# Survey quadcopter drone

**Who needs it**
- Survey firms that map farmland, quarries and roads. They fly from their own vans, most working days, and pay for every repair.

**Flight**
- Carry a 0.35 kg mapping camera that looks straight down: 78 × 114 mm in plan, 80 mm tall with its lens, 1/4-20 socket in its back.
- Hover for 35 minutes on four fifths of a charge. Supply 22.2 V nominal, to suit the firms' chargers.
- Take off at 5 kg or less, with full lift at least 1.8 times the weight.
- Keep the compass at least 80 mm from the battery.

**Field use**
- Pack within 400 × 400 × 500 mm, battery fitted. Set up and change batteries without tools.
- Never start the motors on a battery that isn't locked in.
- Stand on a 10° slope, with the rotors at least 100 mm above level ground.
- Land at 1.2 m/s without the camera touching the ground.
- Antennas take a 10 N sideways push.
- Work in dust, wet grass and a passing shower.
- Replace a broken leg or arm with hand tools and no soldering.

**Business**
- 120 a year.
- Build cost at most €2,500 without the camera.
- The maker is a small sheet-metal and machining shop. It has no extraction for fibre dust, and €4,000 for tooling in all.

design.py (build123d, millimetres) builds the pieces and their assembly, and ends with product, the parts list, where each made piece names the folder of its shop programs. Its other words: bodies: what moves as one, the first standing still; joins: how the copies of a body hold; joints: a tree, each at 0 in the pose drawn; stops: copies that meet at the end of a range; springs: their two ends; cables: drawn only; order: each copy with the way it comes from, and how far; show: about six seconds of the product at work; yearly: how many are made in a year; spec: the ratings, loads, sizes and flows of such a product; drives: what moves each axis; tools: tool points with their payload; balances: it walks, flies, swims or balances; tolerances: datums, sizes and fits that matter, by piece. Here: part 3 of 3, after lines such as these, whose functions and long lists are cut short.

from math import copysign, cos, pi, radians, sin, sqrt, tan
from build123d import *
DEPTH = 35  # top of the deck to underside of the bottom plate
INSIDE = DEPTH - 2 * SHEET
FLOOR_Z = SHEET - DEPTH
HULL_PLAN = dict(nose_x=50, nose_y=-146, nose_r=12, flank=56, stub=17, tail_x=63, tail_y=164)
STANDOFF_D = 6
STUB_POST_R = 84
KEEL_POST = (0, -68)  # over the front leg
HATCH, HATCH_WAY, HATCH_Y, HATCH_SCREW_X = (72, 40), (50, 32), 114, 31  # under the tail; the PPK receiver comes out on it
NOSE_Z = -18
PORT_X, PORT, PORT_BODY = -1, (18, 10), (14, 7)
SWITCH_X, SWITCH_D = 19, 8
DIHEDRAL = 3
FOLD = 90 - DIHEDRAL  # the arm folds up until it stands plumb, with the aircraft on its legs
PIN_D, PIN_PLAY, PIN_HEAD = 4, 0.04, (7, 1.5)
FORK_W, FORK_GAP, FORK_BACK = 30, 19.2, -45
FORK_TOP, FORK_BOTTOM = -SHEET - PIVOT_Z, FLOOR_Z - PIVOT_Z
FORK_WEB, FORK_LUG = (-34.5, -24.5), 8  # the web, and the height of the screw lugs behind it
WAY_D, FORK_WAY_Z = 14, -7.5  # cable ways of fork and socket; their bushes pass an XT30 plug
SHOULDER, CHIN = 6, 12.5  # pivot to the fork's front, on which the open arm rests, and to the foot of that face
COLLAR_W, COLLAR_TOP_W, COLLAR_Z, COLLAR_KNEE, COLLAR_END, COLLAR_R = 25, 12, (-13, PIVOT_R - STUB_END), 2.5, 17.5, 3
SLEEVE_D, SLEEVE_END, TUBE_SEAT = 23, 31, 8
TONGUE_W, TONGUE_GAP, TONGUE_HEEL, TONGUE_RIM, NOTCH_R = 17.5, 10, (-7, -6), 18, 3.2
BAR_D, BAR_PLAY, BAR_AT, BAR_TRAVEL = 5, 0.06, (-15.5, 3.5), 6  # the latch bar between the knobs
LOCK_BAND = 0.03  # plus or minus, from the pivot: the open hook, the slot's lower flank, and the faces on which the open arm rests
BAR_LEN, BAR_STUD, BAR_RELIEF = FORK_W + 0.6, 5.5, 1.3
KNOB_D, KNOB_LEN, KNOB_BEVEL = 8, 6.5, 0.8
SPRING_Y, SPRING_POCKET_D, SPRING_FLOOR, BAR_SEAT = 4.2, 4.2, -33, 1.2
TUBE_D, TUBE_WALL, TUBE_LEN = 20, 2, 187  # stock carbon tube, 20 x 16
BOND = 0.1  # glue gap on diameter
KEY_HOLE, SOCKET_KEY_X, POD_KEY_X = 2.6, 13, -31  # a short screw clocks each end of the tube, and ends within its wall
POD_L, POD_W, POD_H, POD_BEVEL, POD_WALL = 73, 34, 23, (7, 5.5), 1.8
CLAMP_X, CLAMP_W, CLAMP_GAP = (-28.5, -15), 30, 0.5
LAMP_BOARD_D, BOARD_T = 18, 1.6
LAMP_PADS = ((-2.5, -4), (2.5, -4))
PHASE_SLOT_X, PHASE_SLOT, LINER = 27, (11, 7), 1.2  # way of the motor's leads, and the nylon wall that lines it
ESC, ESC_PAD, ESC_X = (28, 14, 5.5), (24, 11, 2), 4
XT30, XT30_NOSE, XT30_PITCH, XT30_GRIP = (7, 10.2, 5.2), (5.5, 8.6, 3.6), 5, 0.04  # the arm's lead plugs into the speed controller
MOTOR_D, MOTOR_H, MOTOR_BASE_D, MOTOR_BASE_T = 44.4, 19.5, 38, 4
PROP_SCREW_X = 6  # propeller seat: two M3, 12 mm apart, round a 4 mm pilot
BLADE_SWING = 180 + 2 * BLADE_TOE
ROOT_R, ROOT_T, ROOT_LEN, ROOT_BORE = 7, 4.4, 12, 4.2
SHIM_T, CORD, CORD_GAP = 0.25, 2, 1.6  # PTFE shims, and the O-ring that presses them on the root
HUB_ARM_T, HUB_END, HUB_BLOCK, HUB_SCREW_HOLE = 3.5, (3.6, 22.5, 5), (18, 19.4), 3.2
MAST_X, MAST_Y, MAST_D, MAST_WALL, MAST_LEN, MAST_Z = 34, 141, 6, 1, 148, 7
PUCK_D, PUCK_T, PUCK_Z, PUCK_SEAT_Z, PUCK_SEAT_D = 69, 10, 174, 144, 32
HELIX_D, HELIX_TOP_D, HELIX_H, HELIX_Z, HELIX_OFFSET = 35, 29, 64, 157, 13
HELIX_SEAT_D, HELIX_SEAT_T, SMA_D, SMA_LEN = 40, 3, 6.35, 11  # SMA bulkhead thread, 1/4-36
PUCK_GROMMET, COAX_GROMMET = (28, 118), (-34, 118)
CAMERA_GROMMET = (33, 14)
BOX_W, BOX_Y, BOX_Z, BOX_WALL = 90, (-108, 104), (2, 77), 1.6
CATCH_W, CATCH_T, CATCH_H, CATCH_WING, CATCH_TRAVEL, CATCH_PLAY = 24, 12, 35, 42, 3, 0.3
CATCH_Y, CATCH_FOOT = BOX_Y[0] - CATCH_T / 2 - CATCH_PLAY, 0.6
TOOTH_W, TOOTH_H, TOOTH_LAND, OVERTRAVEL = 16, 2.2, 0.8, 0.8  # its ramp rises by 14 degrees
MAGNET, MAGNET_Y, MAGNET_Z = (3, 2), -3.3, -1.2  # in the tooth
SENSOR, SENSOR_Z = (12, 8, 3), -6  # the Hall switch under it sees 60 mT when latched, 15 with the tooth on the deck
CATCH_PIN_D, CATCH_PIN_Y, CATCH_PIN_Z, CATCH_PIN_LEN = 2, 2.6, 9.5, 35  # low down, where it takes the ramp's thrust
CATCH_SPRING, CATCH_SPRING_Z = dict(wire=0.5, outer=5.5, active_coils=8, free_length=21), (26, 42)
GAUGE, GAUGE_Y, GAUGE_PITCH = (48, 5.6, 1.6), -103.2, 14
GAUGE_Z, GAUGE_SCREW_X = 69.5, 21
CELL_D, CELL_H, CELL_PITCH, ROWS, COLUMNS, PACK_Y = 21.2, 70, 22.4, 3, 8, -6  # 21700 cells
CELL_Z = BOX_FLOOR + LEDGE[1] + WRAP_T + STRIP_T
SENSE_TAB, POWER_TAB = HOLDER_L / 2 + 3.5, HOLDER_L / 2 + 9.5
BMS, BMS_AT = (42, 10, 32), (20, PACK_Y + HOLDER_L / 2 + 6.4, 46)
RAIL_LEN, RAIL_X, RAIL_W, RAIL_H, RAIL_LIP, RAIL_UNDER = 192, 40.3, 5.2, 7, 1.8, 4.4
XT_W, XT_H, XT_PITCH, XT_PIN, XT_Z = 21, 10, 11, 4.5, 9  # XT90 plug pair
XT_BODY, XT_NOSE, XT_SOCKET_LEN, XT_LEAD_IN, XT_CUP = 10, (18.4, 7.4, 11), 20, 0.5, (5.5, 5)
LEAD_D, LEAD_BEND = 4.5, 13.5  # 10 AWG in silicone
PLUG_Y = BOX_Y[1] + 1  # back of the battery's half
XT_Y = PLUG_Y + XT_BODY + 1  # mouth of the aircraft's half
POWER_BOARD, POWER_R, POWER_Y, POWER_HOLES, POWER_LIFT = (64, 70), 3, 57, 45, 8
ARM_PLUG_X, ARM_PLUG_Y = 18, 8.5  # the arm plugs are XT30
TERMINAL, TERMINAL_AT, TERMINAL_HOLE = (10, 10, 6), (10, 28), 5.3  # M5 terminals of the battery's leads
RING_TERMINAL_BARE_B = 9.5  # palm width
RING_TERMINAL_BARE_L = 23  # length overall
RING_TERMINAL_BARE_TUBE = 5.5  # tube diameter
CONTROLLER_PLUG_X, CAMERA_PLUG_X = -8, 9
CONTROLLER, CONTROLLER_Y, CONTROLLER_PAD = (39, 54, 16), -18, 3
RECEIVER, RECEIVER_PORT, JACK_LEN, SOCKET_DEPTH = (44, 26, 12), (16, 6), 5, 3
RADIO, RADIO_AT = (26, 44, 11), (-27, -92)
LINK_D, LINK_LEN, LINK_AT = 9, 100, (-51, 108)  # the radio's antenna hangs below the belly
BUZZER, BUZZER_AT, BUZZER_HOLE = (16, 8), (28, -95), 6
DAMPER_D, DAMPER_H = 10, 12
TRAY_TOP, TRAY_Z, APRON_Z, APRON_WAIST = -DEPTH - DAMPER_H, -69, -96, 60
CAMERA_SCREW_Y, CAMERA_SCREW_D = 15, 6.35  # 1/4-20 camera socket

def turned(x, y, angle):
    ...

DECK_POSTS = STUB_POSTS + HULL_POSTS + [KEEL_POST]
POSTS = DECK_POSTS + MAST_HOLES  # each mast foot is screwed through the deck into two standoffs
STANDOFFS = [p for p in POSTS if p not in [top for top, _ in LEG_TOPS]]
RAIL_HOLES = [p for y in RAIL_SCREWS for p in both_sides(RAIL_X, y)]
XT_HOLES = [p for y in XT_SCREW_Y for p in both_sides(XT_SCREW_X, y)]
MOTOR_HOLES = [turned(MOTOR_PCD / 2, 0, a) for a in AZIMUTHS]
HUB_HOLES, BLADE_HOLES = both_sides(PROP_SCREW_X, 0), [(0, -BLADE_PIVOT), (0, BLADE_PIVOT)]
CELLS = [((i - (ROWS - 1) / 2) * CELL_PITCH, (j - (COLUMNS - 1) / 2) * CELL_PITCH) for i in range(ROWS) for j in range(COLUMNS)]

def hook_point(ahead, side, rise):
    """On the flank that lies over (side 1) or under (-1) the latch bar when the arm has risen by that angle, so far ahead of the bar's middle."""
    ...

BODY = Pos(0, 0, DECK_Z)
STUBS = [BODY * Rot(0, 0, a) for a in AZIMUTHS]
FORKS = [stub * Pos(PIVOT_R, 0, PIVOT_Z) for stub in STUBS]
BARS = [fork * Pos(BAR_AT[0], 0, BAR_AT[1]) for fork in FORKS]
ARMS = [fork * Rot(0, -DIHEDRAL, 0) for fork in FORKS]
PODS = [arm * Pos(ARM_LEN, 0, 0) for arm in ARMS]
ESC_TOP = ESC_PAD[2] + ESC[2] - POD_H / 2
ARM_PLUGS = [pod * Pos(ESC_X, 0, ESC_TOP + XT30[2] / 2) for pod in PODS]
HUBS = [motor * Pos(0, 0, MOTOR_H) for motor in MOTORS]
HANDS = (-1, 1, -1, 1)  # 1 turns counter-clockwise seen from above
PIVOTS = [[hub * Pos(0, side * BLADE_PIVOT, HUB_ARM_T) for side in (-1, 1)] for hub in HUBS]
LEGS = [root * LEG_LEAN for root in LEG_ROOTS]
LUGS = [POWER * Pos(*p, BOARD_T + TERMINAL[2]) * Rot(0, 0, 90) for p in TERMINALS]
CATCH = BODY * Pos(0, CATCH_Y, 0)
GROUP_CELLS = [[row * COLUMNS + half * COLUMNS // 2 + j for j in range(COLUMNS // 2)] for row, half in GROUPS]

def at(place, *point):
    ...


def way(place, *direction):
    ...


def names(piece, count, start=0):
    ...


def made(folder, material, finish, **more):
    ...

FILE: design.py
def bought(name, material, finish, grams, *threads, **more):
    return {"bought": name, "material": material, "finish": finish, "grams": grams, **({"threads": list(threads)} if threads else {}), **more}


def black(name):
    return {"bought": name, "finish": "blackened steel"}


def thread(male, d, pitch, z0, z1, x=0, y=0):
    return {"male": male, "d": d, "pitch": pitch, "from": [x, y, z0], "to": [x, y, z1]}


def spacer(d, pitch, outer, length, grams):
    return bought(f"aluminium round spacer M{d} x {length:g}, threaded, outside {outer}", "aluminium", "black anodised", grams,
                  thread(False, d, pitch, 0, length / 2), thread(False, d, pitch, length, length / 2))


ALU, HARD_ALU, NYLON = "aluminium 6061-T6", "aluminium 7075-T6", "PA12"
ORANGE, DARK, CARBON = "#ff8420 paint", "#303032 plastic", "#2c2c2e plastic"
MOTOR = "brushless outrunner motor 4006, 380 KV, 25.2 V, 18 A, shaft 4"
PROPELLER = "folding carbon propeller 16 x 5.4 with hub, balanced, left and right pair"
PIECES = {
    "Bottom plate": made("bottom_plate", ALU, "aluminium"),
    "Deck": made("deck", ALU, ORANGE),
    "Hull": made("hull", NYLON, DARK),
    "Standoff": spacer(3, 0.5, STANDOFF_D, INSIDE, 1.9),
    "Belly screw": black("ISO7380 M3x6"),
    "Deck screw": black("ISO7380 M3x6"),
    "Damper nut": {"bought": "CLINCH M3"},
    "Grommet": bought("slit rubber grommet for a 10 mm hole, 10 x 4, 1.5 mm panel", "rubber", "black rubber", 0.5),
    "Deck lid": made("deck_lid", "ASA", DARK),
    "Lid nut": {"bought": "CLINCH M3"},
    "Lid screw": bought("ultra-low head socket screw M3 x 4, head 6 x 0.8", "stainless steel", "stainless steel", 0.35, thread(True, 3, 0.5, 0, -4)),
    "Belly hatch": made("belly_hatch", "ASA", DARK),
    "Hatch nut": {"bought": "CLINCH M3"},
    "Hatch screw": black("ISO7380 M3x5"),
    "Hinge fork": made("hinge_fork", ALU, "#404044 anodised"),
    "Fork bush": bought("nylon cable bush 14 x 12, 10 long", "PA6", "black plastic", 0.55),
    "Lower fork screw": black("ISO7380 M2.5x6"),
    "Upper fork screw": black("ISO7380 M2.5x6"),
    "Hinge pin": made("hinge_pin", "stainless steel 420", "stainless steel"),
    "Hinge clip": {"bought": "DIN6799 3.2"},
    "Hinge washer": bought("ptfe washer M4, 4.3 x 9 x 0.8", "ptfe", "white plastic", 0.09),
    "Latch bar": made("latch_bar", "stainless steel 420", "stainless steel",
                      threads=[thread(True, 3, 0.5, s * (BAR_LEN / 2 + BAR_RELIEF), s * (BAR_LEN / 2 + BAR_STUD)) for s in (-1, 1)]),
    "Latch knob": made("latch_knob", ALU, "#a02828 anodised", threads=[thread(False, 3, 0.5, 0, KNOB_LEN)]),
    "Latch spring": made("latch_spring", "stainless steel 304", "stainless steel"),
    "Arm socket": made("arm_socket", HARD_ALU, "#707074 anodised"),
    "Socket bush": bought("nylon cable bush 14 x 12, 2 long", "PA6", "black plastic", 0.2),
    "Arm tube": bought("roll-wrapped carbon-fibre tube 20 x 16, 187 long", "carbon-fibre epoxy", CARBON, 33),
    "Key screw": black("ISO7380 M2.5x4"),
    "Upper clamp": made("upper_clamp", ALU, "aluminium"),
    "Lower clamp": made("lower_clamp", ALU, "aluminium"),
    "Pod shell": made("pod_shell", NYLON, "#3e3e42 plastic"),
    "Pod cover": made("pod_cover", ALU, ORANGE),
    "Motor plate": made("motor_plate", ALU, "aluminium"),
    "Pod spacer": spacer(2.5, 0.45, 5, POD_H, 0.9),
    "Clamp screw": black("ISO7380 M2.5x12"),
    "Cover screw": black("ISO7380 M2.5x6"),
    "Pod screw": black("ISO7380 M2.5x6"),
    "Thermal pad": bought("self-adhesive thermal pad 24 x 11 x 2", "silicone", "grey rubber", 1.2),
    "Speed controller": bought("brushless speed controller 6S, 35 A, current limit set to 18 A, sleeved, with XT30 inlet and 5 V 0.5 A output", "circuit board", "#203060 plastic", 9),
    "Arm plug": bought("XT30 connector, female, 30 A", "PA6", "yellow plastic", 1),
    "Lamp board": made("lamp_board", "FR4", "white plastic"),
    "Lamp cap": made("lamp_cap", "PC", "#f0f0f0 plastic"),
    "Motor base": bought(MOTOR, "aluminium 7075", "black anodised", 11, *[thread(False, 3, 0.5, 0, MOTOR_BASE_T, *p) for p in MOTOR_HOLES]),
    "Motor stator": bought(MOTOR, "copper on silicon steel", "copper", 34),
    "Motor bearing": bought(MOTOR, "bearing steel", "steel", 1),
    "Motor bell": bought(MOTOR, "aluminium and steel", "#2a2a2c anodised", 25,
                         *[thread(False, 3, 0.5, MOTOR_H, MOTOR_H - 5.2, x) for x in (-PROP_SCREW_X, PROP_SCREW_X)]),
    "Motor screw": black("ISO7380 M3x5"),
    "Propeller hub": bought(PROPELLER, "aluminium 7075", "black anodised", 9.5, *[thread(False, 3, 0.5, HUB_ARM_T, 0, *p) for p in BLADE_HOLES]),
    "Hub strap": bought(PROPELLER, "aluminium 7075", "black anodised", 2.6),
    "Hub screw": black("ISO7380 M3x16"),
    "Blade screw": bought(PROPELLER, "alloy steel 12.9", "blackened steel", 1.5, thread(True, 3, 0.5, -8, -8 - HUB_ARM_T)),
    "Blade washer": bought(PROPELLER, "ptfe", "white plastic", 0.03),
    "Friction ring": bought(PROPELLER, "rubber", "black rubber", 0.07),
    "Clockwise blade": bought(PROPELLER, "carbon-fibre polyamide", "#2a2a2a plastic", 12),
    "Anticlockwise blade": bought(PROPELLER, "carbon-fibre polyamide", "#2a2a2a plastic", 12),
    "Leg socket": made("leg_socket", ALU, "#9a9a9e anodised"),
    "Leg post": made("leg_post", ALU, "black anodised"),
    "Leg screw": black("ISO4762 M3x10"),
    "Leg": bought("pultruded glass-fibre rod 8, black, 178 long", "glass-fibre epoxy", CARBON, 17.5),
    "Foot": bought("domed rubber end cap for an 8 mm rod", "rubber", "black rubber", 0.7),
    "Mast foot": made("mast_foot", ALU, "black anodised"),
    "Mast screw": {"bought": "ISO4762 M3x8", "finish": "stainless steel"},
    "Mast": bought("pultruded carbon-fibre tube 6 x 4, 148 long", "carbon-fibre epoxy", CARBON, 3.6),
    "Puck seat": made("puck_seat", NYLON, DARK),
    "Compass puck": bought("GNSS receiver and compass puck 69 mm, CAN, 5 V", "ABS", "#38383a plastic", 36),
    "Antenna seat": made("antenna_seat", NYLON, DARK),
    "Helical antenna": bought("helical multi-band GNSS antenna, SMA bulkhead", "ABS", "#d0d0d0 plastic", 26, thread(True, SMA_D, 0.706, 0, -SMA_LEN)),
    "Link antenna": bought("2.4 GHz dipole antenna 100 mm, SMA bulkhead", "TPE", "black plastic", 9, thread(True, SMA_D, 0.706, 0, -SMA_LEN)),
    "Antenna nut": bought("SMA panel nut 1/4-36", "brass", "brass", 0.4, thread(False, SMA_D, 0.706, 0, 2)),
    "Board spacer": spacer(3, 0.5, STANDOFF_D, POWER_LIFT, 0.5),
    "Spacer screw": black("ISO7380 M3x5"),
    "Board screw": black("ISO7380 M3x5"),
    "Power board": made("power_board", "FR4", "green plastic"),
    "Power terminal": bought("solder-in high-current terminal M5, 10 x 10 x 6, 85 A", "brass, tinned", "tin", 3.8, thread(False, 5, 0.8, TERMINAL[2], 0)),
    "Lead lug": bought("bare ring terminal 6 mm2, M5", "copper, tinned", "tin", 2.2),
    "Terminal screw": {"bought": "ISO7380 M5x6", "finish": "stainless steel"},
    "Damping pad": bought("self-adhesive damping foam 35 x 50 x 3", "foam", "grey foam", 1),
    "Flight controller": bought("flight controller with two IMUs and barometer, 5 V 2 W", "ABS", "#d8d8d8 plastic", 40),
    "PPK receiver": bought("PPK GNSS receiver and logger with CAN hub, 5 V 1 W", "aluminium", "black anodised", 24),
    "Radio": bought("control and telemetry radio 2.4 GHz with SMA jack, 5 V 1.5 W", "ABS", "black plastic", 20),
    "Buzzer": bought("piezo buzzer 16 mm, 5 V", "ABS", "black plastic", 2),
    "Service port": bought("USB-C panel socket with oval bezel", "ABS", "#ff8420 plastic", 3),
    "Safety switch": bought("lit safety push switch 8 mm, 5 V", "PC", "#b03030 plastic", 3, thread(True, SWITCH_D, 0.75, 0, -10)),
    "Switch nut": bought("panel nut M8 x 0.75", "brass", "nickel", 0.6, thread(False, SWITCH_D, 0.75, 0, 2)),
    "Catch sensor": bought("sealed Hall switch, 35 mT, 5 V", "PBT", "black plastic", 0.6),
    "Damper": bought("silicone buffer mount 10 x 12 M3, stud and tapped hole", "silicone", "black rubber", 2,
                     thread(True, 3, 0.5, 0, 5), thread(False, 3, 0.5, -DAMPER_H, 4.5 - DAMPER_H)),
    "Camera tray": made("camera_tray", NYLON, "#e4e4e4 plastic"),
    "Tray screw": black("ISO7380 M3x8"),
    "Camera": bought("mapping camera 24 MP with 25 mm lens, 12 V 6 W", "magnesium", "#2c2c2c paint", 310,
                     thread(False, CAMERA_SCREW_D, 1.27, TRAY_Z, TRAY_Z - 7, 0, CAMERA_SCREW_Y)),
    "Camera screw": bought("button head socket screw 1/4-20 x 3/8", "stainless steel", "stainless steel", 3.5, thread(True, CAMERA_SCREW_D, 1.27, 0, -9.5)),
    "Battery rail": made("battery_rail", "acetal (POM)", "black plastic"),
    "Rail screw": {"bought": "TAPPING 2.2x6.5"},
    "Socket holder": made("socket_holder", NYLON, DARK),
    "Socket carrier": made("socket_carrier", NYLON, DARK),
    "Battery socket": bought("XT90 connector, male, 90 A", "PA6", "yellow plastic", 7),
    "Float sleeve": bought("self-adhesive EPDM foam tape 11 x 2.5", "foam", "black foam", 0.4),
    "Battery buffer": made("battery_buffer", "foam", "black foam"),
    "Battery base": made("battery_base", NYLON, DARK),
    "Battery hood": made("battery_hood", NYLON, "#3a3a3a plastic"),
    "Box screw": {"bought": "TAPPING 2.2x9.5"},
    "Side panel": made("side_panel", "ASA", "#e8741c plastic"),
    "Panel screw": black("TAPPING 2.2x9.5"),
    "Cell": bought("lithium-ion cell 21700, 3.7 V 4000 mAh, 30 A, sleeved, with insulating ring", "nickel-plated steel", "#b4b0c0 plastic", 67),
    "Cell holder": made("cell_holder", NYLON, "black plastic"),
    "Long strip": made("long_strip", "copper", "copper"),
    "Wide strip": made("wide_strip", "copper", "copper"),
    "Terminal strip": made("terminal_strip", "copper", "copper"),
    "Pack sleeve": bought("PVC heat-shrink sleeve for battery packs, 0.2 thick, 180 long", "PVC", "#b4b0c0 plastic", 13, flexible=True),
    "Pack pad": bought("self-adhesive insulating foam 68 x 180 x 1", "foam", "black foam", 1.5),
    "Protection board": bought("6S lithium-ion protection and balancing board, 120 A, cuts charging only, with thermistor and 150 A fuse", "circuit board", "#206030 plastic", 24),
    "Charge gauge": bought("battery gauge with three lamps, 6S", "circuit board", "#707070 plastic", 2),
    "Gauge screw": {"bought": "TAPPING 2.2x6.5"},
    "Battery plug": bought("XT90-S anti-spark connector, female, 90 A", "PA6", "yellow plastic", 8),
    "Battery grip": made("battery_grip", NYLON, "#3a3a3a plastic"),
    "Grip screw": black("TAPPING 2.2x6.5"),
    "Battery catch": made("battery_catch", NYLON, "#8a8a8a plastic"),
    "Catch spring": made("catch_spring", "stainless steel 304", "stainless steel"),
    "Catch pin": {"bought": "ISO2338 2x35", "finish": "stainless steel"},
    "Catch magnet": {"bought": "MAGNET 3x2"},
}

UP, DOWN, AHEAD, ASTERN = (0, 0, 1), (0, 0, -1), (0, -1, 0), (0, 1, 0)
OUT, IN, LEFT, RIGHT = (1, 0, 0), (-1, 0, 0), (0, 1, 0), (0, -1, 0)  # in an arm's frame


def put(copies, source=None, travel=40, place=Pos(), **more):
    step = {"put": [copies] if isinstance(copies, str) else copies, **more}
    return {**step, "from": way(place, *source), "travel": travel} if source else step


def cable(d, finish, *stops):
    """Each stop: body, frame, point, direction."""
    return {"d": d, "finish": finish, "through": [[body, at(place, *point), way(place, *heading)] for body, place, point, heading in stops]}


def run(d, finish, body, place, *stops):
    return cable(d, finish, *[(body, place, point, heading) for point, heading in stops])


bodies, joins, joints, stops, springs, drives, cables = {"frame": ["Bottom plate-1"]}, [], [], [], [], [], []
fork_groups, arm_steps, propeller_steps = [], [], []
RED, BLACK, GREY = "red rubber", "black rubber", "#38383a rubber"
PLUG_Z = FLOOR_Z + POWER_LIFT + BOARD_T + 2.6  # height of the power board's plugs

BOW_Z = -7  # each arm's leads rise in a bow behind the fork, which pays out the length that folding takes

for k, (stub, fork_place, arm_place, pod, hand) in enumerate(zip(STUBS, FORKS, ARMS, PODS, HANDS)):
    n, rear, side = k + 1, k in (1, 2), 1 if k < 2 else -1
    own = lambda piece, count: names(piece, count, k * count)
    one = lambda piece: f"{piece}-{n}"
    arm, latch, rotor, fold = f"arm {n}", f"latch {n}", f"rotor {n}", f"fold {n}"
    motor = [one("Motor base"), one("Motor stator"), *own("Motor bearing", 2)]
    keys, washers = own("Key screw", 2), own("Blade washer", 4)
    blades = names("Anticlockwise blade" if hand > 0 else "Clockwise blade", 2, k // 2 * 2)

    bodies[arm] = [*map(one, ("Arm socket", "Socket bush", "Arm tube", "Upper clamp", "Lower clamp", "Pod shell", "Pod cover", "Motor plate", "Thermal pad",
                              "Speed controller", "Arm plug", "Lamp board", "Lamp cap")), *keys, *motor, *own("Pod spacer", 2), *own("Clamp screw", 2),
                   *own("Cover screw", 4), *own("Pod screw", 4), *own("Motor screw", 4)]
    bodies[latch] = [one("Latch bar"), *own("Latch knob", 2)]
    bodies[rotor] = [one("Motor bell"), one("Propeller hub"), one("Hub strap"), *own("Hub screw", 2), *own("Blade screw", 2), *washers, *own("Friction ring", 2)]
    joins += [[one("Arm tube"), one("Arm socket"), "glue"], [one("Arm plug"), one("Speed controller"), "press"],
              [one("Arm tube"), one("Upper clamp"), "clamp"], [one("Arm tube"), one("Lower clamp"), "clamp"],
              [one("Fork bush"), one("Hinge fork"), "glue"], [one("Socket bush"), one("Arm socket"), "glue"],
              [one("Thermal pad"), one("Motor plate"), "glue"], [one("Speed controller"), one("Thermal pad"), "glue"],
              [one("Lamp board"), one("Pod shell"), "glue"], [one("Lamp cap"), one("Pod shell"), "glue"]]

    joints += [
        {"name": latch, "type": "slide", "on": "frame", "moves": latch, "at": at(BARS[k]), "axis": way(stub, *IN), "range": [0, BAR_TRAVEL]},
        {"name": fold, "type": "hinge", "on": "frame", "moves": arm, "at": at(fork_place), "axis": way(stub, *RIGHT), "range": [0, FOLD],
         "after": {latch: BAR_TRAVEL}, "holds_by": [one("Latch bar"), one("Arm socket")]},
        {"name": rotor, "type": "hinge", "on": arm, "moves": rotor, "at": at(HUBS[k]), "axis": way(pod, 0, 0, hand)}]
    # Open or folded, the bar is home at 0, wedged against one of the socket's two hooks.
    stops += [{"joint": latch, "at": end, "between": [one("Latch bar"), one(piece)]} for end, piece in ((0, "Arm socket"), (BAR_TRAVEL, "Hinge fork"))]
    stops += [{"joint": fold, "at": end, "between": [one("Arm socket"), copy]} for end, copy in ((0, one("Hinge fork")), (FOLD, "Deck-1"))]
    for blade_copy, letter, pivot, washer_copy, sense in zip(blades, "ab", PIVOTS[k], washers[2:], (1, -1)):
        name = f"blade {n}{letter}"
        bodies[name] = [blade_copy]
        joints.append({"name": name, "type": "hinge", "on": rotor, "moves": name, "at": at(pivot, 0, 0, SHIM_T + ROOT_T / 2),
                       "axis": way(pivot, 0, 0, sense), "range": [0, BLADE_SWING], "holds_by": [washer_copy, blade_copy]})
        stops += [{"joint": name, "at": end, "between": [blade_copy, one("Propeller hub")]} for end in (0, BLADE_SWING)]
    springs += [{"copy": copy, "from": ["frame", at(fork_place, SPRING_FLOOR, y, BAR_AT[1])], "to": [latch, at(BARS[k], -BAR_SEAT, y, 0)]}
                for copy, y in zip(own("Latch spring", 2), (-SPRING_Y, SPRING_Y))]
    # Direct drive: 0.025 N m an ampere, 12 A steady and 18 A at most. Hover takes 0.21 N m at 4350 rpm; 6300 rpm gives 22 N.
    drives.append({"joint": rotor, "by": [one("Motor stator"), one("Motor bell")], "rated": 0.3, "peak": 0.45, "speed": 6300 * 6, "brake": False})

    fork_groups.append({"group": f"fork {n}", "steps": [
        put(one("Hinge fork")), put(one("Fork bush"), IN, 20, stub), put(own("Latch spring", 2), OUT, 40, stub), put(one("Latch bar"), LEFT, 45, stub),
        *[put(copy, source, 15, stub) for copy, source in zip(own("Latch knob", 2), (LEFT, RIGHT))]]})
    # The pod is still open when the arm goes on: the lead's plugs are drawn through the tube, the hinge is pinned, and they are plugged in.
    arm_steps += [{"group": f"socket {n}", "steps": [
        put(one("Arm socket")), put(one("Socket bush"), OUT, 30, pod), put(one("Arm tube"), OUT, 30, pod), put(keys[0], DOWN, 15, pod)]}, {"group": arm, "steps": [
        put(one("Motor plate")), put([*motor, one("Motor bell")], DOWN, 30, pod), put(own("Motor screw", 4), UP, 15, pod),
        put([one("Lower clamp"), *own("Pod spacer", 2)], UP, 30, pod), put(own("Pod screw", 4), DOWN, 35, pod),
        put(one("Thermal pad"), UP, 30, pod), put(one("Speed controller"), UP, 30, pod), put(one("Pod shell"), UP, 30, pod),
        put(f"@socket {n}", IN, 30, pod), put(one("Upper clamp"), UP, 25, pod), put(own("Clamp screw", 2), UP, 25, pod),
        put(one("Lamp board"), OUT, 15, pod), put(one("Lamp cap"), OUT, 15, pod)]},
        put(f"@{arm}", OUT, 35, pod), put(own("Hinge washer", 2), DOWN, 25), put(one("Hinge pin"), RIGHT, 40, stub), put(one("Hinge clip"), IN, 6, stub),
        put(one("Arm plug"), path=[[7 * v for v in way(pod, *IN)], [25 * v for v in way(pod, *UP)]]),
        put(one("Pod cover"), UP, 15, pod), put([*own("Cover screw", 4), keys[1]], UP, 25, pod)]
    propeller = [one("Propeller hub"), one("Hub strap"), *blades, *washers, *own("Friction ring", 2), *own("Blade screw", 2)]
    propeller_steps += [put(propeller, DOWN, 20, pod), put(own("Hub screw", 2), DOWN, 25, pod)]

    # Power pair and signal lead: round the stub's post, through the fork's web, under the hinge pin, down the open bore of the tube.
    def through_arm(y, z):
        return [("frame", fork_place, (FORK_WEB[0] + 2, y, FORK_WAY_Z + z), OUT), ("frame", fork_place, (FORK_WEB[1], y, FORK_WAY_Z + z), OUT),
                (arm, arm_place, (-1, y, z - 6.2), OUT), (arm, arm_place, (TUBE_SEAT, y, z - 4.2), OUT), (arm, pod, (CLAMP_X[0], y, z - 2), OUT)]

    plug_y = POWER_Y + (ARM_PLUG_Y if rear else -ARM_PLUG_Y)
    for colour, lane in ((RED, -side), (BLACK, side)):
        along_flank = [] if rear else [("frame", BODY, (side * (46 + lane * 1.6), y, PLUG_Z), AHEAD) for y in (plug_y - 14, -22)]
        cables.append(cable(2.8, colour, *[("frame", BODY, (side * x, plug_y + lane * 2.5, PLUG_Z), (side, 0, 0)) for x in (ARM_PLUG_X + 4, POWER_BOARD[0] / 2)], *along_flank,
                            ("frame", stub, (STUB_POST_R + 6, side * (8.5 + lane * 1.6), BOW_Z), (1, -0.1 * side, 0)),
                            *through_arm(side * lane * 1.45, 0), (arm, ARM_PLUGS[k], (-XT30[0], side * lane * XT30_PITCH / 2, 0), OUT)))
    start_y, esc_end = CONTROLLER_Y + (12 if rear else -14), ESC_X + ESC[0] / 2
    cables.append(cable(2, GREY, ("frame", BODY, (side * CONTROLLER[0] / 2, start_y, -17), (side, 0, 0)),
                        ("frame", stub, (55, -side * 10, -24), OUT), ("frame", stub, (STUB_POST_R + 6, -side * 9, BOW_Z), OUT), *through_arm(0, 2),
                        (arm, pod, (esc_end - 9, 0, 7), OUT), (arm, pod, (esc_end - 3, 0, ESC_TOP + 4.2), DOWN)))
    for y in (-2.2, 0, 2.2):  # phases
        cables.append(run(1.6, BLACK, arm, pod, ((esc_end, y, -5), OUT), ((PHASE_SLOT_X - 5, y, -5), OUT),
                          ((PHASE_SLOT_X + 0.6, y, -10.2), DOWN), ((MOTOR_BASE_D / 2 + 2, y, -15.8), IN)))
    for colour, (y, z) in zip((RED, BLACK), LAMP_PADS):
        cables.append(run(1, colour, arm, pod, ((esc_end, 2 * y, -5), OUT), ((POD_L / 2, y, z), OUT)))

# ---- battery
cell_groups = [[f"Cell-{i + 1}" for i in cells] for cells in GROUP_CELLS]
STRIPS = ["Terminal strip-1", "Long strip-1", "Wide strip-1", "Wide strip-2", "Long strip-2", "Wide strip-3", "Terminal strip-2"]  # minus to plus
bodies["battery"] = ["Battery base-1", "Battery hood-1", *names("Box screw", 4), *names("Side panel", 2), *names("Panel screw", 4), *names("Cell", len(CELLS)),
                     *names("Cell holder", 2), *STRIPS, "Pack sleeve-1", "Pack pad-1", "Protection board-1", "Charge gauge-1", "Battery plug-1",
                     *names("Gauge screw", 2), "Battery grip-1", *names("Grip screw", 2), "Catch spring-1", "Catch pin-1"]
bodies["catch"] = ["Battery catch-1", "Catch magnet-1"]
joins += [[copy, strip, "weld"] for g, group in enumerate(cell_groups) for copy in group for strip in STRIPS[g:g + 2]]
joins += [[copy, holder_copy, "glue"] for copy in names("Cell", len(CELLS)) for holder_copy in names("Cell holder", 2)]
joins += [["Pack pad-1", "Battery hood-1", "glue"], ["Pack sleeve-1", "Battery base-1", "glue"], ["Protection board-1", "Battery base-1", "glue"],
          *[[copy, "Battery hood-1", "glue"] for copy in names("Side panel", 2)],
          *[["Pack sleeve-1", copy, "glue"] for copy in names("Cell holder", 2)],
          ["Battery plug-1", "Battery base-1", "glue"], ["Catch pin-1", "Battery grip-1", "glue"], ["Catch magnet-1", "Battery catch-1", "glue"],
          ["Battery socket-1", "Socket carrier-1", "glue"], ["Float sleeve-1", "Socket carrier-1", "glue"], ["Battery buffer-1", "Socket holder-1", "glue"]]
joints += [{"name": "battery", "type": "slide", "on": "frame", "moves": "battery", "at": at(BODY, 0, 0, RAIL_H), "axis": AHEAD,
            "range": [-OVERTRAVEL, RAIL_LEN / 2 + BOX_Y[1]], "after": {"catch": CATCH_TRAVEL}, "comes_out": True, "holds_by": ["Battery catch-1", "Deck-1"]},
           {"name": "catch", "type": "slide", "on": "battery", "moves": "catch", "at": at(CATCH, 0, CATCH_PIN_Y, CATCH_PIN_Z), "axis": UP, "range": [0, CATCH_TRAVEL]}]
stops += [{"joint": "battery", "at": -OVERTRAVEL, "between": ["Battery base-1", "Battery rail-1"]}]
stops += [{"joint": "catch", "at": end, "between": ["Battery catch-1", "Catch pin-1"]} for end in (0, CATCH_TRAVEL)]
springs.append({"copy": "Catch spring-1", "from": ["catch", at(CATCH, 0, 0, CATCH_SPRING_Z[0])], "to": ["battery", at(CATCH, 0, 0, CATCH_SPRING_Z[1])]})

CELL_TOP, PACK_FRONT, PACK_REAR, BMS_FRONT = CELL_Z + CELL_H, PACK_Y - SENSE_TAB + 1.5, PACK_Y + SENSE_TAB - 1.5, BMS_AT[1] - BMS[1] / 2
CUP_Y, BMS_TOP = PLUG_Y - XT_CUP[1], BMS_AT[2] + BMS[2] / 2
into_cup = lambda x: [((x, CUP_Y - LEAD_BEND, XT_Z + LEAD_BEND), DOWN), ((x, CUP_Y, XT_Z), ASTERN)]
cables += [run(LEAD_D, RED, "battery", BODY, ((-3.3, BMS_AT[1] - 1, CELL_TOP), DOWN), *into_cup(-XT_PITCH / 2)),
           run(LEAD_D, BLACK, "battery", BODY, ((CELL_PITCH, BMS_AT[1], CELL_TOP), DOWN), ((CELL_PITCH, BMS_AT[1], BMS_TOP), DOWN)),
           run(LEAD_D, BLACK, "battery", BODY, ((XT_PITCH / 2, BMS_FRONT + 2, BMS_TOP - BMS[2]), DOWN), *into_cup(XT_PITCH / 2)),
           run(1, RED, "battery", BODY, ((3.5, BMS_AT[1], CELL_TOP), DOWN), ((3.5, BMS_AT[1], BMS_TOP), DOWN)),  # the pack's plus: the board's supply and sixth tap
           run(1, GREY, "battery", BODY, ((-CELL_PITCH / 2, PACK_REAR, CELL_Z), UP), ((-CELL_PITCH / 2, PACK_REAR + 1, 35), UP), ((BMS_AT[0] - BMS[0] / 2, BMS_AT[1], 45), OUT))]
for i, (x, z, heading) in enumerate([(CELL_PITCH, CELL_Z, UP), (-CELL_PITCH / 2, CELL_Z, UP), (CELL_PITCH / 2, CELL_TOP, DOWN), (-CELL_PITCH, CELL_TOP, DOWN)]):
    level = 55 + 2 * i  # sense leads: across the pack's front and along its right side
    rise = [((x, PACK_FRONT - 1, level - 8), UP)] if heading == UP else []
    cables.append(run(1, GREY, "battery", BODY, ((x, PACK_FRONT, z), heading), *rise, ((x + 8, PACK_FRONT - 3, level), OUT),
                      ((38, PACK_FRONT + 6, level + 2), ASTERN), ((38, -60, level + 11), ASTERN), ((38, 55, level + 11), ASTERN), ((38, BMS_FRONT, level - 2), ASTERN)))
cables.append(run(1.6, GREY, "battery", BODY, ((GAUGE[0] / 2, GAUGE_Y, GAUGE_Z - 0.8), OUT), ((40.5, PACK_FRONT + 10, 70), ASTERN), ((40.5, 50, 70), ASTERN), ((40, BMS_FRONT, 50), ASTERN)))

# ---- harness of the body
FC_FRONT, FC_REAR, POWER_FRONT = CONTROLLER_Y - CONTROLLER[1] / 2, CONTROLLER_Y + CONTROLLER[1] / 2, POWER_Y - POWER_BOARD[1] / 2
SOCKET_CUP_Y, RECEIVER_TOP, RADIO_REAR = XT_Y + XT_SOCKET_LEN + XT_CUP[1], RECEIVER[2] - DEPTH, RADIO_AT[1] + RADIO[1] / 2
for colour, x, lug_place in zip((BLACK, RED), (XT_PITCH / 2, -XT_PITCH / 2), LUGS):  # the loop leaves the socket free to float
    loop = [((x, SOCKET_CUP_Y, XT_Z), ASTERN), ((x, SOCKET_CUP_Y + LEAD_BEND, XT_Z - LEAD_BEND), DOWN), ((x, SOCKET_CUP_Y, XT_Z - 2 * LEAD_BEND), AHEAD)]
    barrel = (RING_TERMINAL_BARE_L - RING_TERMINAL_BARE_B / 2, 0, RING_TERMINAL_BARE_TUBE / 2)
    cables.append(cable(LEAD_D, colour, *[("frame", BODY, *stop) for stop in loop], ("frame", lug_place, barrel, IN)))


def to_receiver(grommet, side, port_z):
    """Through a grommet and round a loop, which lets the hatch come down far enough to reach the plug."""
    x, y = side * RECEIVER_PORT[0], HATCH_Y + RECEIVER_PORT[1]
    return [((*grommet, 2), DOWN), ((*grommet, -4), DOWN), ((side * 34, 128, -22), ASTERN), ((side * 34, 142, -22), ASTERN), ((side * 25, 152, -17), (-side, 0, 0.3)),
            ((side * 15.5, 141, -10), (0, -1, 0.2)), ((x, y + 10, -8), AHEAD), ((x, y, port_z), DOWN)]


for x, start in ((-0.95, [((CAMERA_PLUG_X, POWER_FRONT, PLUG_Z), AHEAD), ((20, CAMERA_GROMMET[1], PLUG_Z), OUT)]),
                 (0.95, [((CONTROLLER[0] / 2, FC_REAR - 6, -18), OUT)])):
    cables.append(run(1.8, BLACK, "frame", BODY, *start, ((CAMERA_GROMMET[0] + x, CAMERA_GROMMET[1], FLOOR_Z + 2), DOWN),
                      ((CAMERA_GROMMET[0] + x, CAMERA_GROMMET[1], -DEPTH - 2), DOWN), ((18 + 3 * x, 36, TRAY_Z), DOWN)))
cables += [run(d, colour, "frame", BODY, *points) for d, colour, points in (
    (2.5, GREY, [((CONTROLLER_PLUG_X, POWER_FRONT, PLUG_Z), AHEAD), ((CONTROLLER_PLUG_X, FC_REAR, PLUG_Z), AHEAD)]),
    (2.5, GREY, [((-CONTROLLER[0] / 2, FC_REAR - 6, -18), IN), ((-38, 25, -9), ASTERN), ((-38, 72, -8), ASTERN), ((-36, 98, -22), (0.3, 1, 0)),
                 ((-23, 106, -12), OUT), ((-RECEIVER_PORT[0], HATCH_Y - RECEIVER_PORT[1], RECEIVER_TOP - SOCKET_DEPTH), DOWN)]),
    (2.5, GREY, [((-14, FC_FRONT, -25), AHEAD), ((RADIO_AT[0] + 5, RADIO_REAR, -28), AHEAD)]),
    (2.6, GREY, [((RADIO_AT[0] - 7, RADIO_REAR + JACK_LEN, -28), ASTERN), ((-38, -30, -31), ASTERN), ((-40, 70, -31), ASTERN),
                 ((LINK_AT[0], LINK_AT[1] - 9, -15), ASTERN), ((*LINK_AT, SMA_LEN - DEPTH), DOWN)]),
    (1.6, GREY, [((11, FC_FRONT, -17), AHEAD), ((12, -90, -10), AHEAD), ((SENSOR[0] / 2 - 1.5, CATCH_Y + MAGNET_Y + SENSOR[1] / 2, SENSOR_Z + SENSOR[2] / 2), AHEAD)]),
    (1.6, GREY, [((16, FC_FRONT, -25), AHEAD), ((BUZZER_AT[0], BUZZER_AT[1] + BUZZER[0] / 2, -29), AHEAD)]),
    (2, GREY, [((8, FC_FRONT, -20), AHEAD), ((9, KEEL_POST[1], -20), AHEAD), ((SWITCH_X, HULL_PLAN["nose_y"] + 14, NOSE_Z), AHEAD)]),
    (2.5, BLACK, [((-7, FC_FRONT, NOSE_Z), AHEAD), ((-8, KEEL_POST[1] - 5, NOSE_Z), AHEAD), ((PORT_X, HULL_PLAN["nose_y"] + 12, NOSE_Z), AHEAD)]),
    (3.5, GREY, [((15, MAST_Y, PUCK_Z), (-0.35, 0, -1)), ((1, MAST_Y, 90), DOWN), ((15, 126, 40), (0.5, -0.4, -1)), *to_receiver(PUCK_GROMMET, 1, RECEIVER_TOP - SOCKET_DEPTH)]),
    (2.6, GREY, [((-MAST_X, MAST_Y - HELIX_OFFSET, HELIX_Z - SMA_LEN), DOWN), ((*COAX_GROMMET, 50), DOWN), *to_receiver(COAX_GROMMET, -1, RECEIVER_TOP + JACK_LEN)]))]

joins += [[copy, "Bottom plate-1", "press"] for copy in names("Damper nut", 4) + names("Hatch nut", 2)]
joins += [[copy, "Deck-1", "press"] for copy in names("Lid nut", 4)]
joins += [[copy, "Power board-1", "solder"] for copy in names("Power terminal", 2)]
joins += [[f"{a}-{i}", f"{b}-{i}", how] for a, b, how, count in (("Leg", "Leg socket", "glue", 3), ("Foot", "Leg", "press", 3), ("Mast", "Mast foot", "glue", 2))
          for i in range(1, count + 1)]
joins += [[a, b, "glue"] for a, b in (("Puck seat-1", "Mast-1"), ("Compass puck-1", "Puck seat-1"), ("Antenna seat-1", "Mast-2"), ("Service port-1", "Hull-1"),
                                      ("Flight controller-1", "Damping pad-1"), ("PPK receiver-1", "Belly hatch-1"), ("Catch sensor-1", "Hull-1"))]
joins += [[copy, "Bottom plate-1", "glue"] for copy in ("Damping pad-1", "Radio-1", "Buzzer-1")]  # foam tape

order = [
    put("Bottom plate-1"), put(names("Damper nut", 4) + names("Hatch nut", 2) + ["Grommet-3"], UP, 10),
    put(names("Standoff", len(STANDOFFS)) + names("Leg post", 3) + names("Board spacer", 4), UP), put(names("Belly screw", len(POSTS)) + names("Spacer screw", 4), DOWN, 15),
    put(names("Leg socket", 3), DOWN, 15), put(names("Leg screw", 6), DOWN, 30), put("Link antenna-1", DOWN, 15), put("Antenna nut-2", UP, 14),
    *fork_groups, *[put(f"@fork {n}", UP) for n in (1, 2, 3, 4)], put(names("Lower fork screw", 16), DOWN, 30),
    {"group": "board", "steps": [put("Power board-1"), put(names("Power terminal", 2), UP, 15)]}, put("@board", UP), put(names("Board screw", 4), UP),
    put(["Damping pad-1", "Radio-1", "Buzzer-1"], UP), put("Flight controller-1", UP),
    {"group": "hull", "steps": [put("Hull-1"), put(["Service port-1", "Safety switch-1"], AHEAD, 20), put("Switch nut-1", ASTERN, 20), put("Catch sensor-1", UP, 10)]},
    put("@hull", UP, 45),
    # The harness is laid now, with the body open; each arm's lead hangs out of its fork. The socket's leads are soldered and crimped on the bench.
    {"group": "carrier", "steps": [put("Socket carrier-1"), put("Battery socket-1", AHEAD, 30), put("Float sleeve-1", AHEAD, 15)]},
    {"group": "holder", "steps": [put("Socket holder-1"), put("@carrier", DOWN, 25), put("Battery buffer-1", AHEAD, 10)]},
    {"group": "deck", "steps": [put("Deck-1"), put(names("Lid nut", 4), DOWN, 10), put(names("Battery rail", 2), UP, 15), put("@holder", UP, 15),
                                put(names("Rail screw", len(RAIL_HOLES + XT_HOLES)), DOWN, 15)]},
    put("@deck", UP, 20), put(names("Deck screw", len(DECK_POSTS)) + names("Upper fork screw", 16), UP, 30),
    put(names("Lead lug", 2), path=[[0, 0, 5], [0, -12, 0], [0, 0, 25]]), put(names("Terminal screw", 2), UP, 30),
    put(names("Mast foot", 2), UP, 25), put(names("Mast screw", 4), UP), put(names("Mast", 2), UP, 30),
    put(["Puck seat-1", "Antenna seat-1"], UP, 20), put(["Compass puck-1", "Helical antenna-1"], UP, 20), put("Antenna nut-1", DOWN, 14),
    # The masts' leads go plug first through the deck and out of the hatch's way, where they are plugged into the receiver.
    put(names("Grommet", 2), UP, 15), {"group": "hatch", "steps": [put("Belly hatch-1"), put("PPK receiver-1", UP, 15)]},
    put("@hatch", DOWN, 25), put(names("Hatch screw", 2), DOWN, 15),
    put(names("Damper", 4), DOWN, 15), put("Camera tray-1", DOWN, 20), put(names("Tray screw", 4), DOWN, 60), put("Camera-1", DOWN, 35), put("Camera screw-1", UP, 85),
    put("Deck lid-1", UP, 30), put(names("Lid screw", 4), UP, 15),
    *[put(f"{piece}-{i + 1}", UP, 30, place) for i, place in enumerate(LEGS) for piece in ("Leg", "Foot")],
    *arm_steps,
    {"group": "pack", "steps": [put("Cell holder-1"), put(names("Cell", len(CELLS)), UP, 20), put("Cell holder-2", UP, 20),
                                put(STRIPS[0::2], UP, 10), put(STRIPS[1::2], DOWN, 10), put("Pack sleeve-1", AHEAD, 200)]},
    {"group": "hood", "steps": [put("Battery hood-1"), put("Charge gauge-1", path=[[0, 0, -10], [0, 8, 0], [0, 0, -65]]),
                                put(names("Gauge screw", 2), DOWN, 75), put("Pack pad-1", DOWN, 80)]},
    {"group": "battery", "steps": [put("Battery base-1"), put("Battery plug-1", ASTERN, 20), put("Protection board-1", UP), put("@pack", UP, 70), put("@hood", UP, 80),
                                   put(names("Box screw", 4), DOWN, 15), put("Side panel-1", OUT, 15), put(names("Panel screw", 2), OUT, 15),
                                   put("Side panel-2", IN, 15), put(names("Panel screw", 2, 2), IN, 15)]},
    {"group": "grip", "steps": [put("Battery grip-1"), put("Catch spring-1", DOWN, 40), put("Battery catch-1", DOWN, 30), put("Catch pin-1", OUT, 45),
                                put("Catch magnet-1", DOWN, 10)]},
    # The grip may as well be fitted first: in use the battery goes in with it on, and the tooth rides up the deck's edge
    put("@battery", AHEAD, 270), put("@grip", UP, 85), put(names("Grip screw", 2), AHEAD, 25),
    *propeller_steps]

# The four faces that set the wedge of the open arm are gauged from the pivot, after anodising.
CHEEK_Y, LUG_Y, REST_Y, REST_Z = (FORK_W + FORK_GAP) / 4, (TONGUE_W + TONGUE_GAP) / 4, (COLLAR_W + FORK_GAP) / 4, -CHIN / 2
lock_faces = lambda *points: [{"at": [round(v, 3) for v in point], "place": LOCK_BAND} for point in points]
(rest_x, rest_z), (hook_x, hook_z) = turned(SHOULDER, REST_Z, DIHEDRAL), hook_point(0, 1, DIHEDRAL)
tolerances = {
    "Hinge fork": {"general": "ISO 2768-mK", "datums": [[FORK_WEB[1], FORK_W / 2, FORK_WAY_Z], [0, CHEEK_Y, PIN_D / 2], [FORK_WEB[1], CHEEK_Y, FORK_BOTTOM]],
                   "features": lock_faces(*[point for side in (-1, 1) for point in (
                       (BAR_AT[0], side * CHEEK_Y, BAR_AT[1] - (BAR_D - BAR_PLAY) / 2), (rest_x, side * REST_Y, rest_z))])},
    "Arm socket": {"general": "ISO 2768-mK", "datums": [[SOCKET_KEY_X, COLLAR_W / 2, REST_Z], [0, LUG_Y, PIN_D / 2], [COLLAR_END, 0, (TUBE_D + BOND) / 2]],
                   "features": lock_faces(*[point for side in (-1, 1) for point in ((hook_x, side * LUG_Y, hook_z), (SHOULDER, side * REST_Y, REST_Z))])}}

every = lambda joint, value, letters=("",): {f"{joint} {n}{letter}": value for n in (1, 2, 3, 4) for letter in letters}

product = {
    "name": "Survey quadcopter",
    "yearly": 120,
    "pieces": PIECES,
    "bodies": bodies,
    # Every machine screw, stud and knob thread takes medium threadlocker, which "joins" leaves out
    "joins": joins,
    "joints": joints,
    "stops": stops,
    "springs": springs,
    "drives": drives,
    "tolerances": tolerances,
    "tools": [{"on": "Camera tray-1", "at": at(BODY, 0, CAMERA_SCREW_Y, TRAY_Z), "payload_kg": 0.35}],
    "balances": True,
    # Supply rails
    #   22.2 V (25.2 full), 16 Ah: cells, protection board (150 A fuse, thermistor), XT90-S pair, 10 AWG leads, M5 terminals, power board and its shunts.
    #     23 A in hover; 73 A at most, since each speed controller limits its motor to 18 A at any charge. The protection board stops charging on
    #     over-voltage or heat, but never opens in flight: the flight controller reads voltage and current, and turns home on a low pack.
    #   5 V: 3 A converter on the power board, 1.1 A drawn over two 1 A contacts; six-core lead to the flight controller, with the pack's voltage and current.
    #   12 V 1 A: converter on the power board; two-core lead to the camera.
    # Motors 1 to 4: each has a 35 A speed controller in its pod, fed by a 16 AWG pair with an XT30 plug at each end; three phase leads; a signal pair
    #   with JST-GH plugs from the flight controller's outputs 1 to 4. No brakes or encoders: the controllers sense back-EMF.
    # Tip lamps: 5 V output of the pod's speed controller, two leads.
    # Flight controller's ports, each by one multi-core lead: PPK receiver (CAN and exposure mark), and through it the compass puck; radio; buzzer; service port; catch sensor;
    #   camera trigger and flash contact.
    # Coaxial leads with SMA plugs: helical antenna to the PPK receiver, link antenna to the radio.
    # Protection board: the pack's minus, six sense leads (the five middle strips and the pack's plus), and the charge gauge.
    # Stop: the safety switch and the radio's motor cut hold all four outputs low; pulling the battery isolates everything.
    #   The motors can't be armed until the catch sensor finds the tooth down in the deck.
    "cables": cables,
    "order": order,
    "show": [{"move": every("latch", BAR_TRAVEL), "seconds": 0.2}, {"move": every("fold", FOLD), "seconds": 0.9}, {"move": every("latch", 0), "seconds": 0.2},
             {"move": every("latch", BAR_TRAVEL), "seconds": 0.2}, {"move": every("fold", 0), "seconds": 0.9}, {"move": every("latch", 0), "seconds": 0.2},
             {"move": every("blade", BLADE_SWING / 2, "ab"), "seconds": 0.8}, {"light": True, "seconds": 0.2},
             {"move": every("rotor", 2160), "seconds": 3, "steady": True}],
    "spec": {"grams": 4050,
             "volts": 22.2, "watts": 480, "run_hours": 0.58,
             "loads": [{"on": f"Motor plate-{k + 1}", "newtons": 22, "way": way(pod, *UP), "at": at(pod, 0, 0, -POD_H / 2)} for k, pod in enumerate(PODS)]},
}
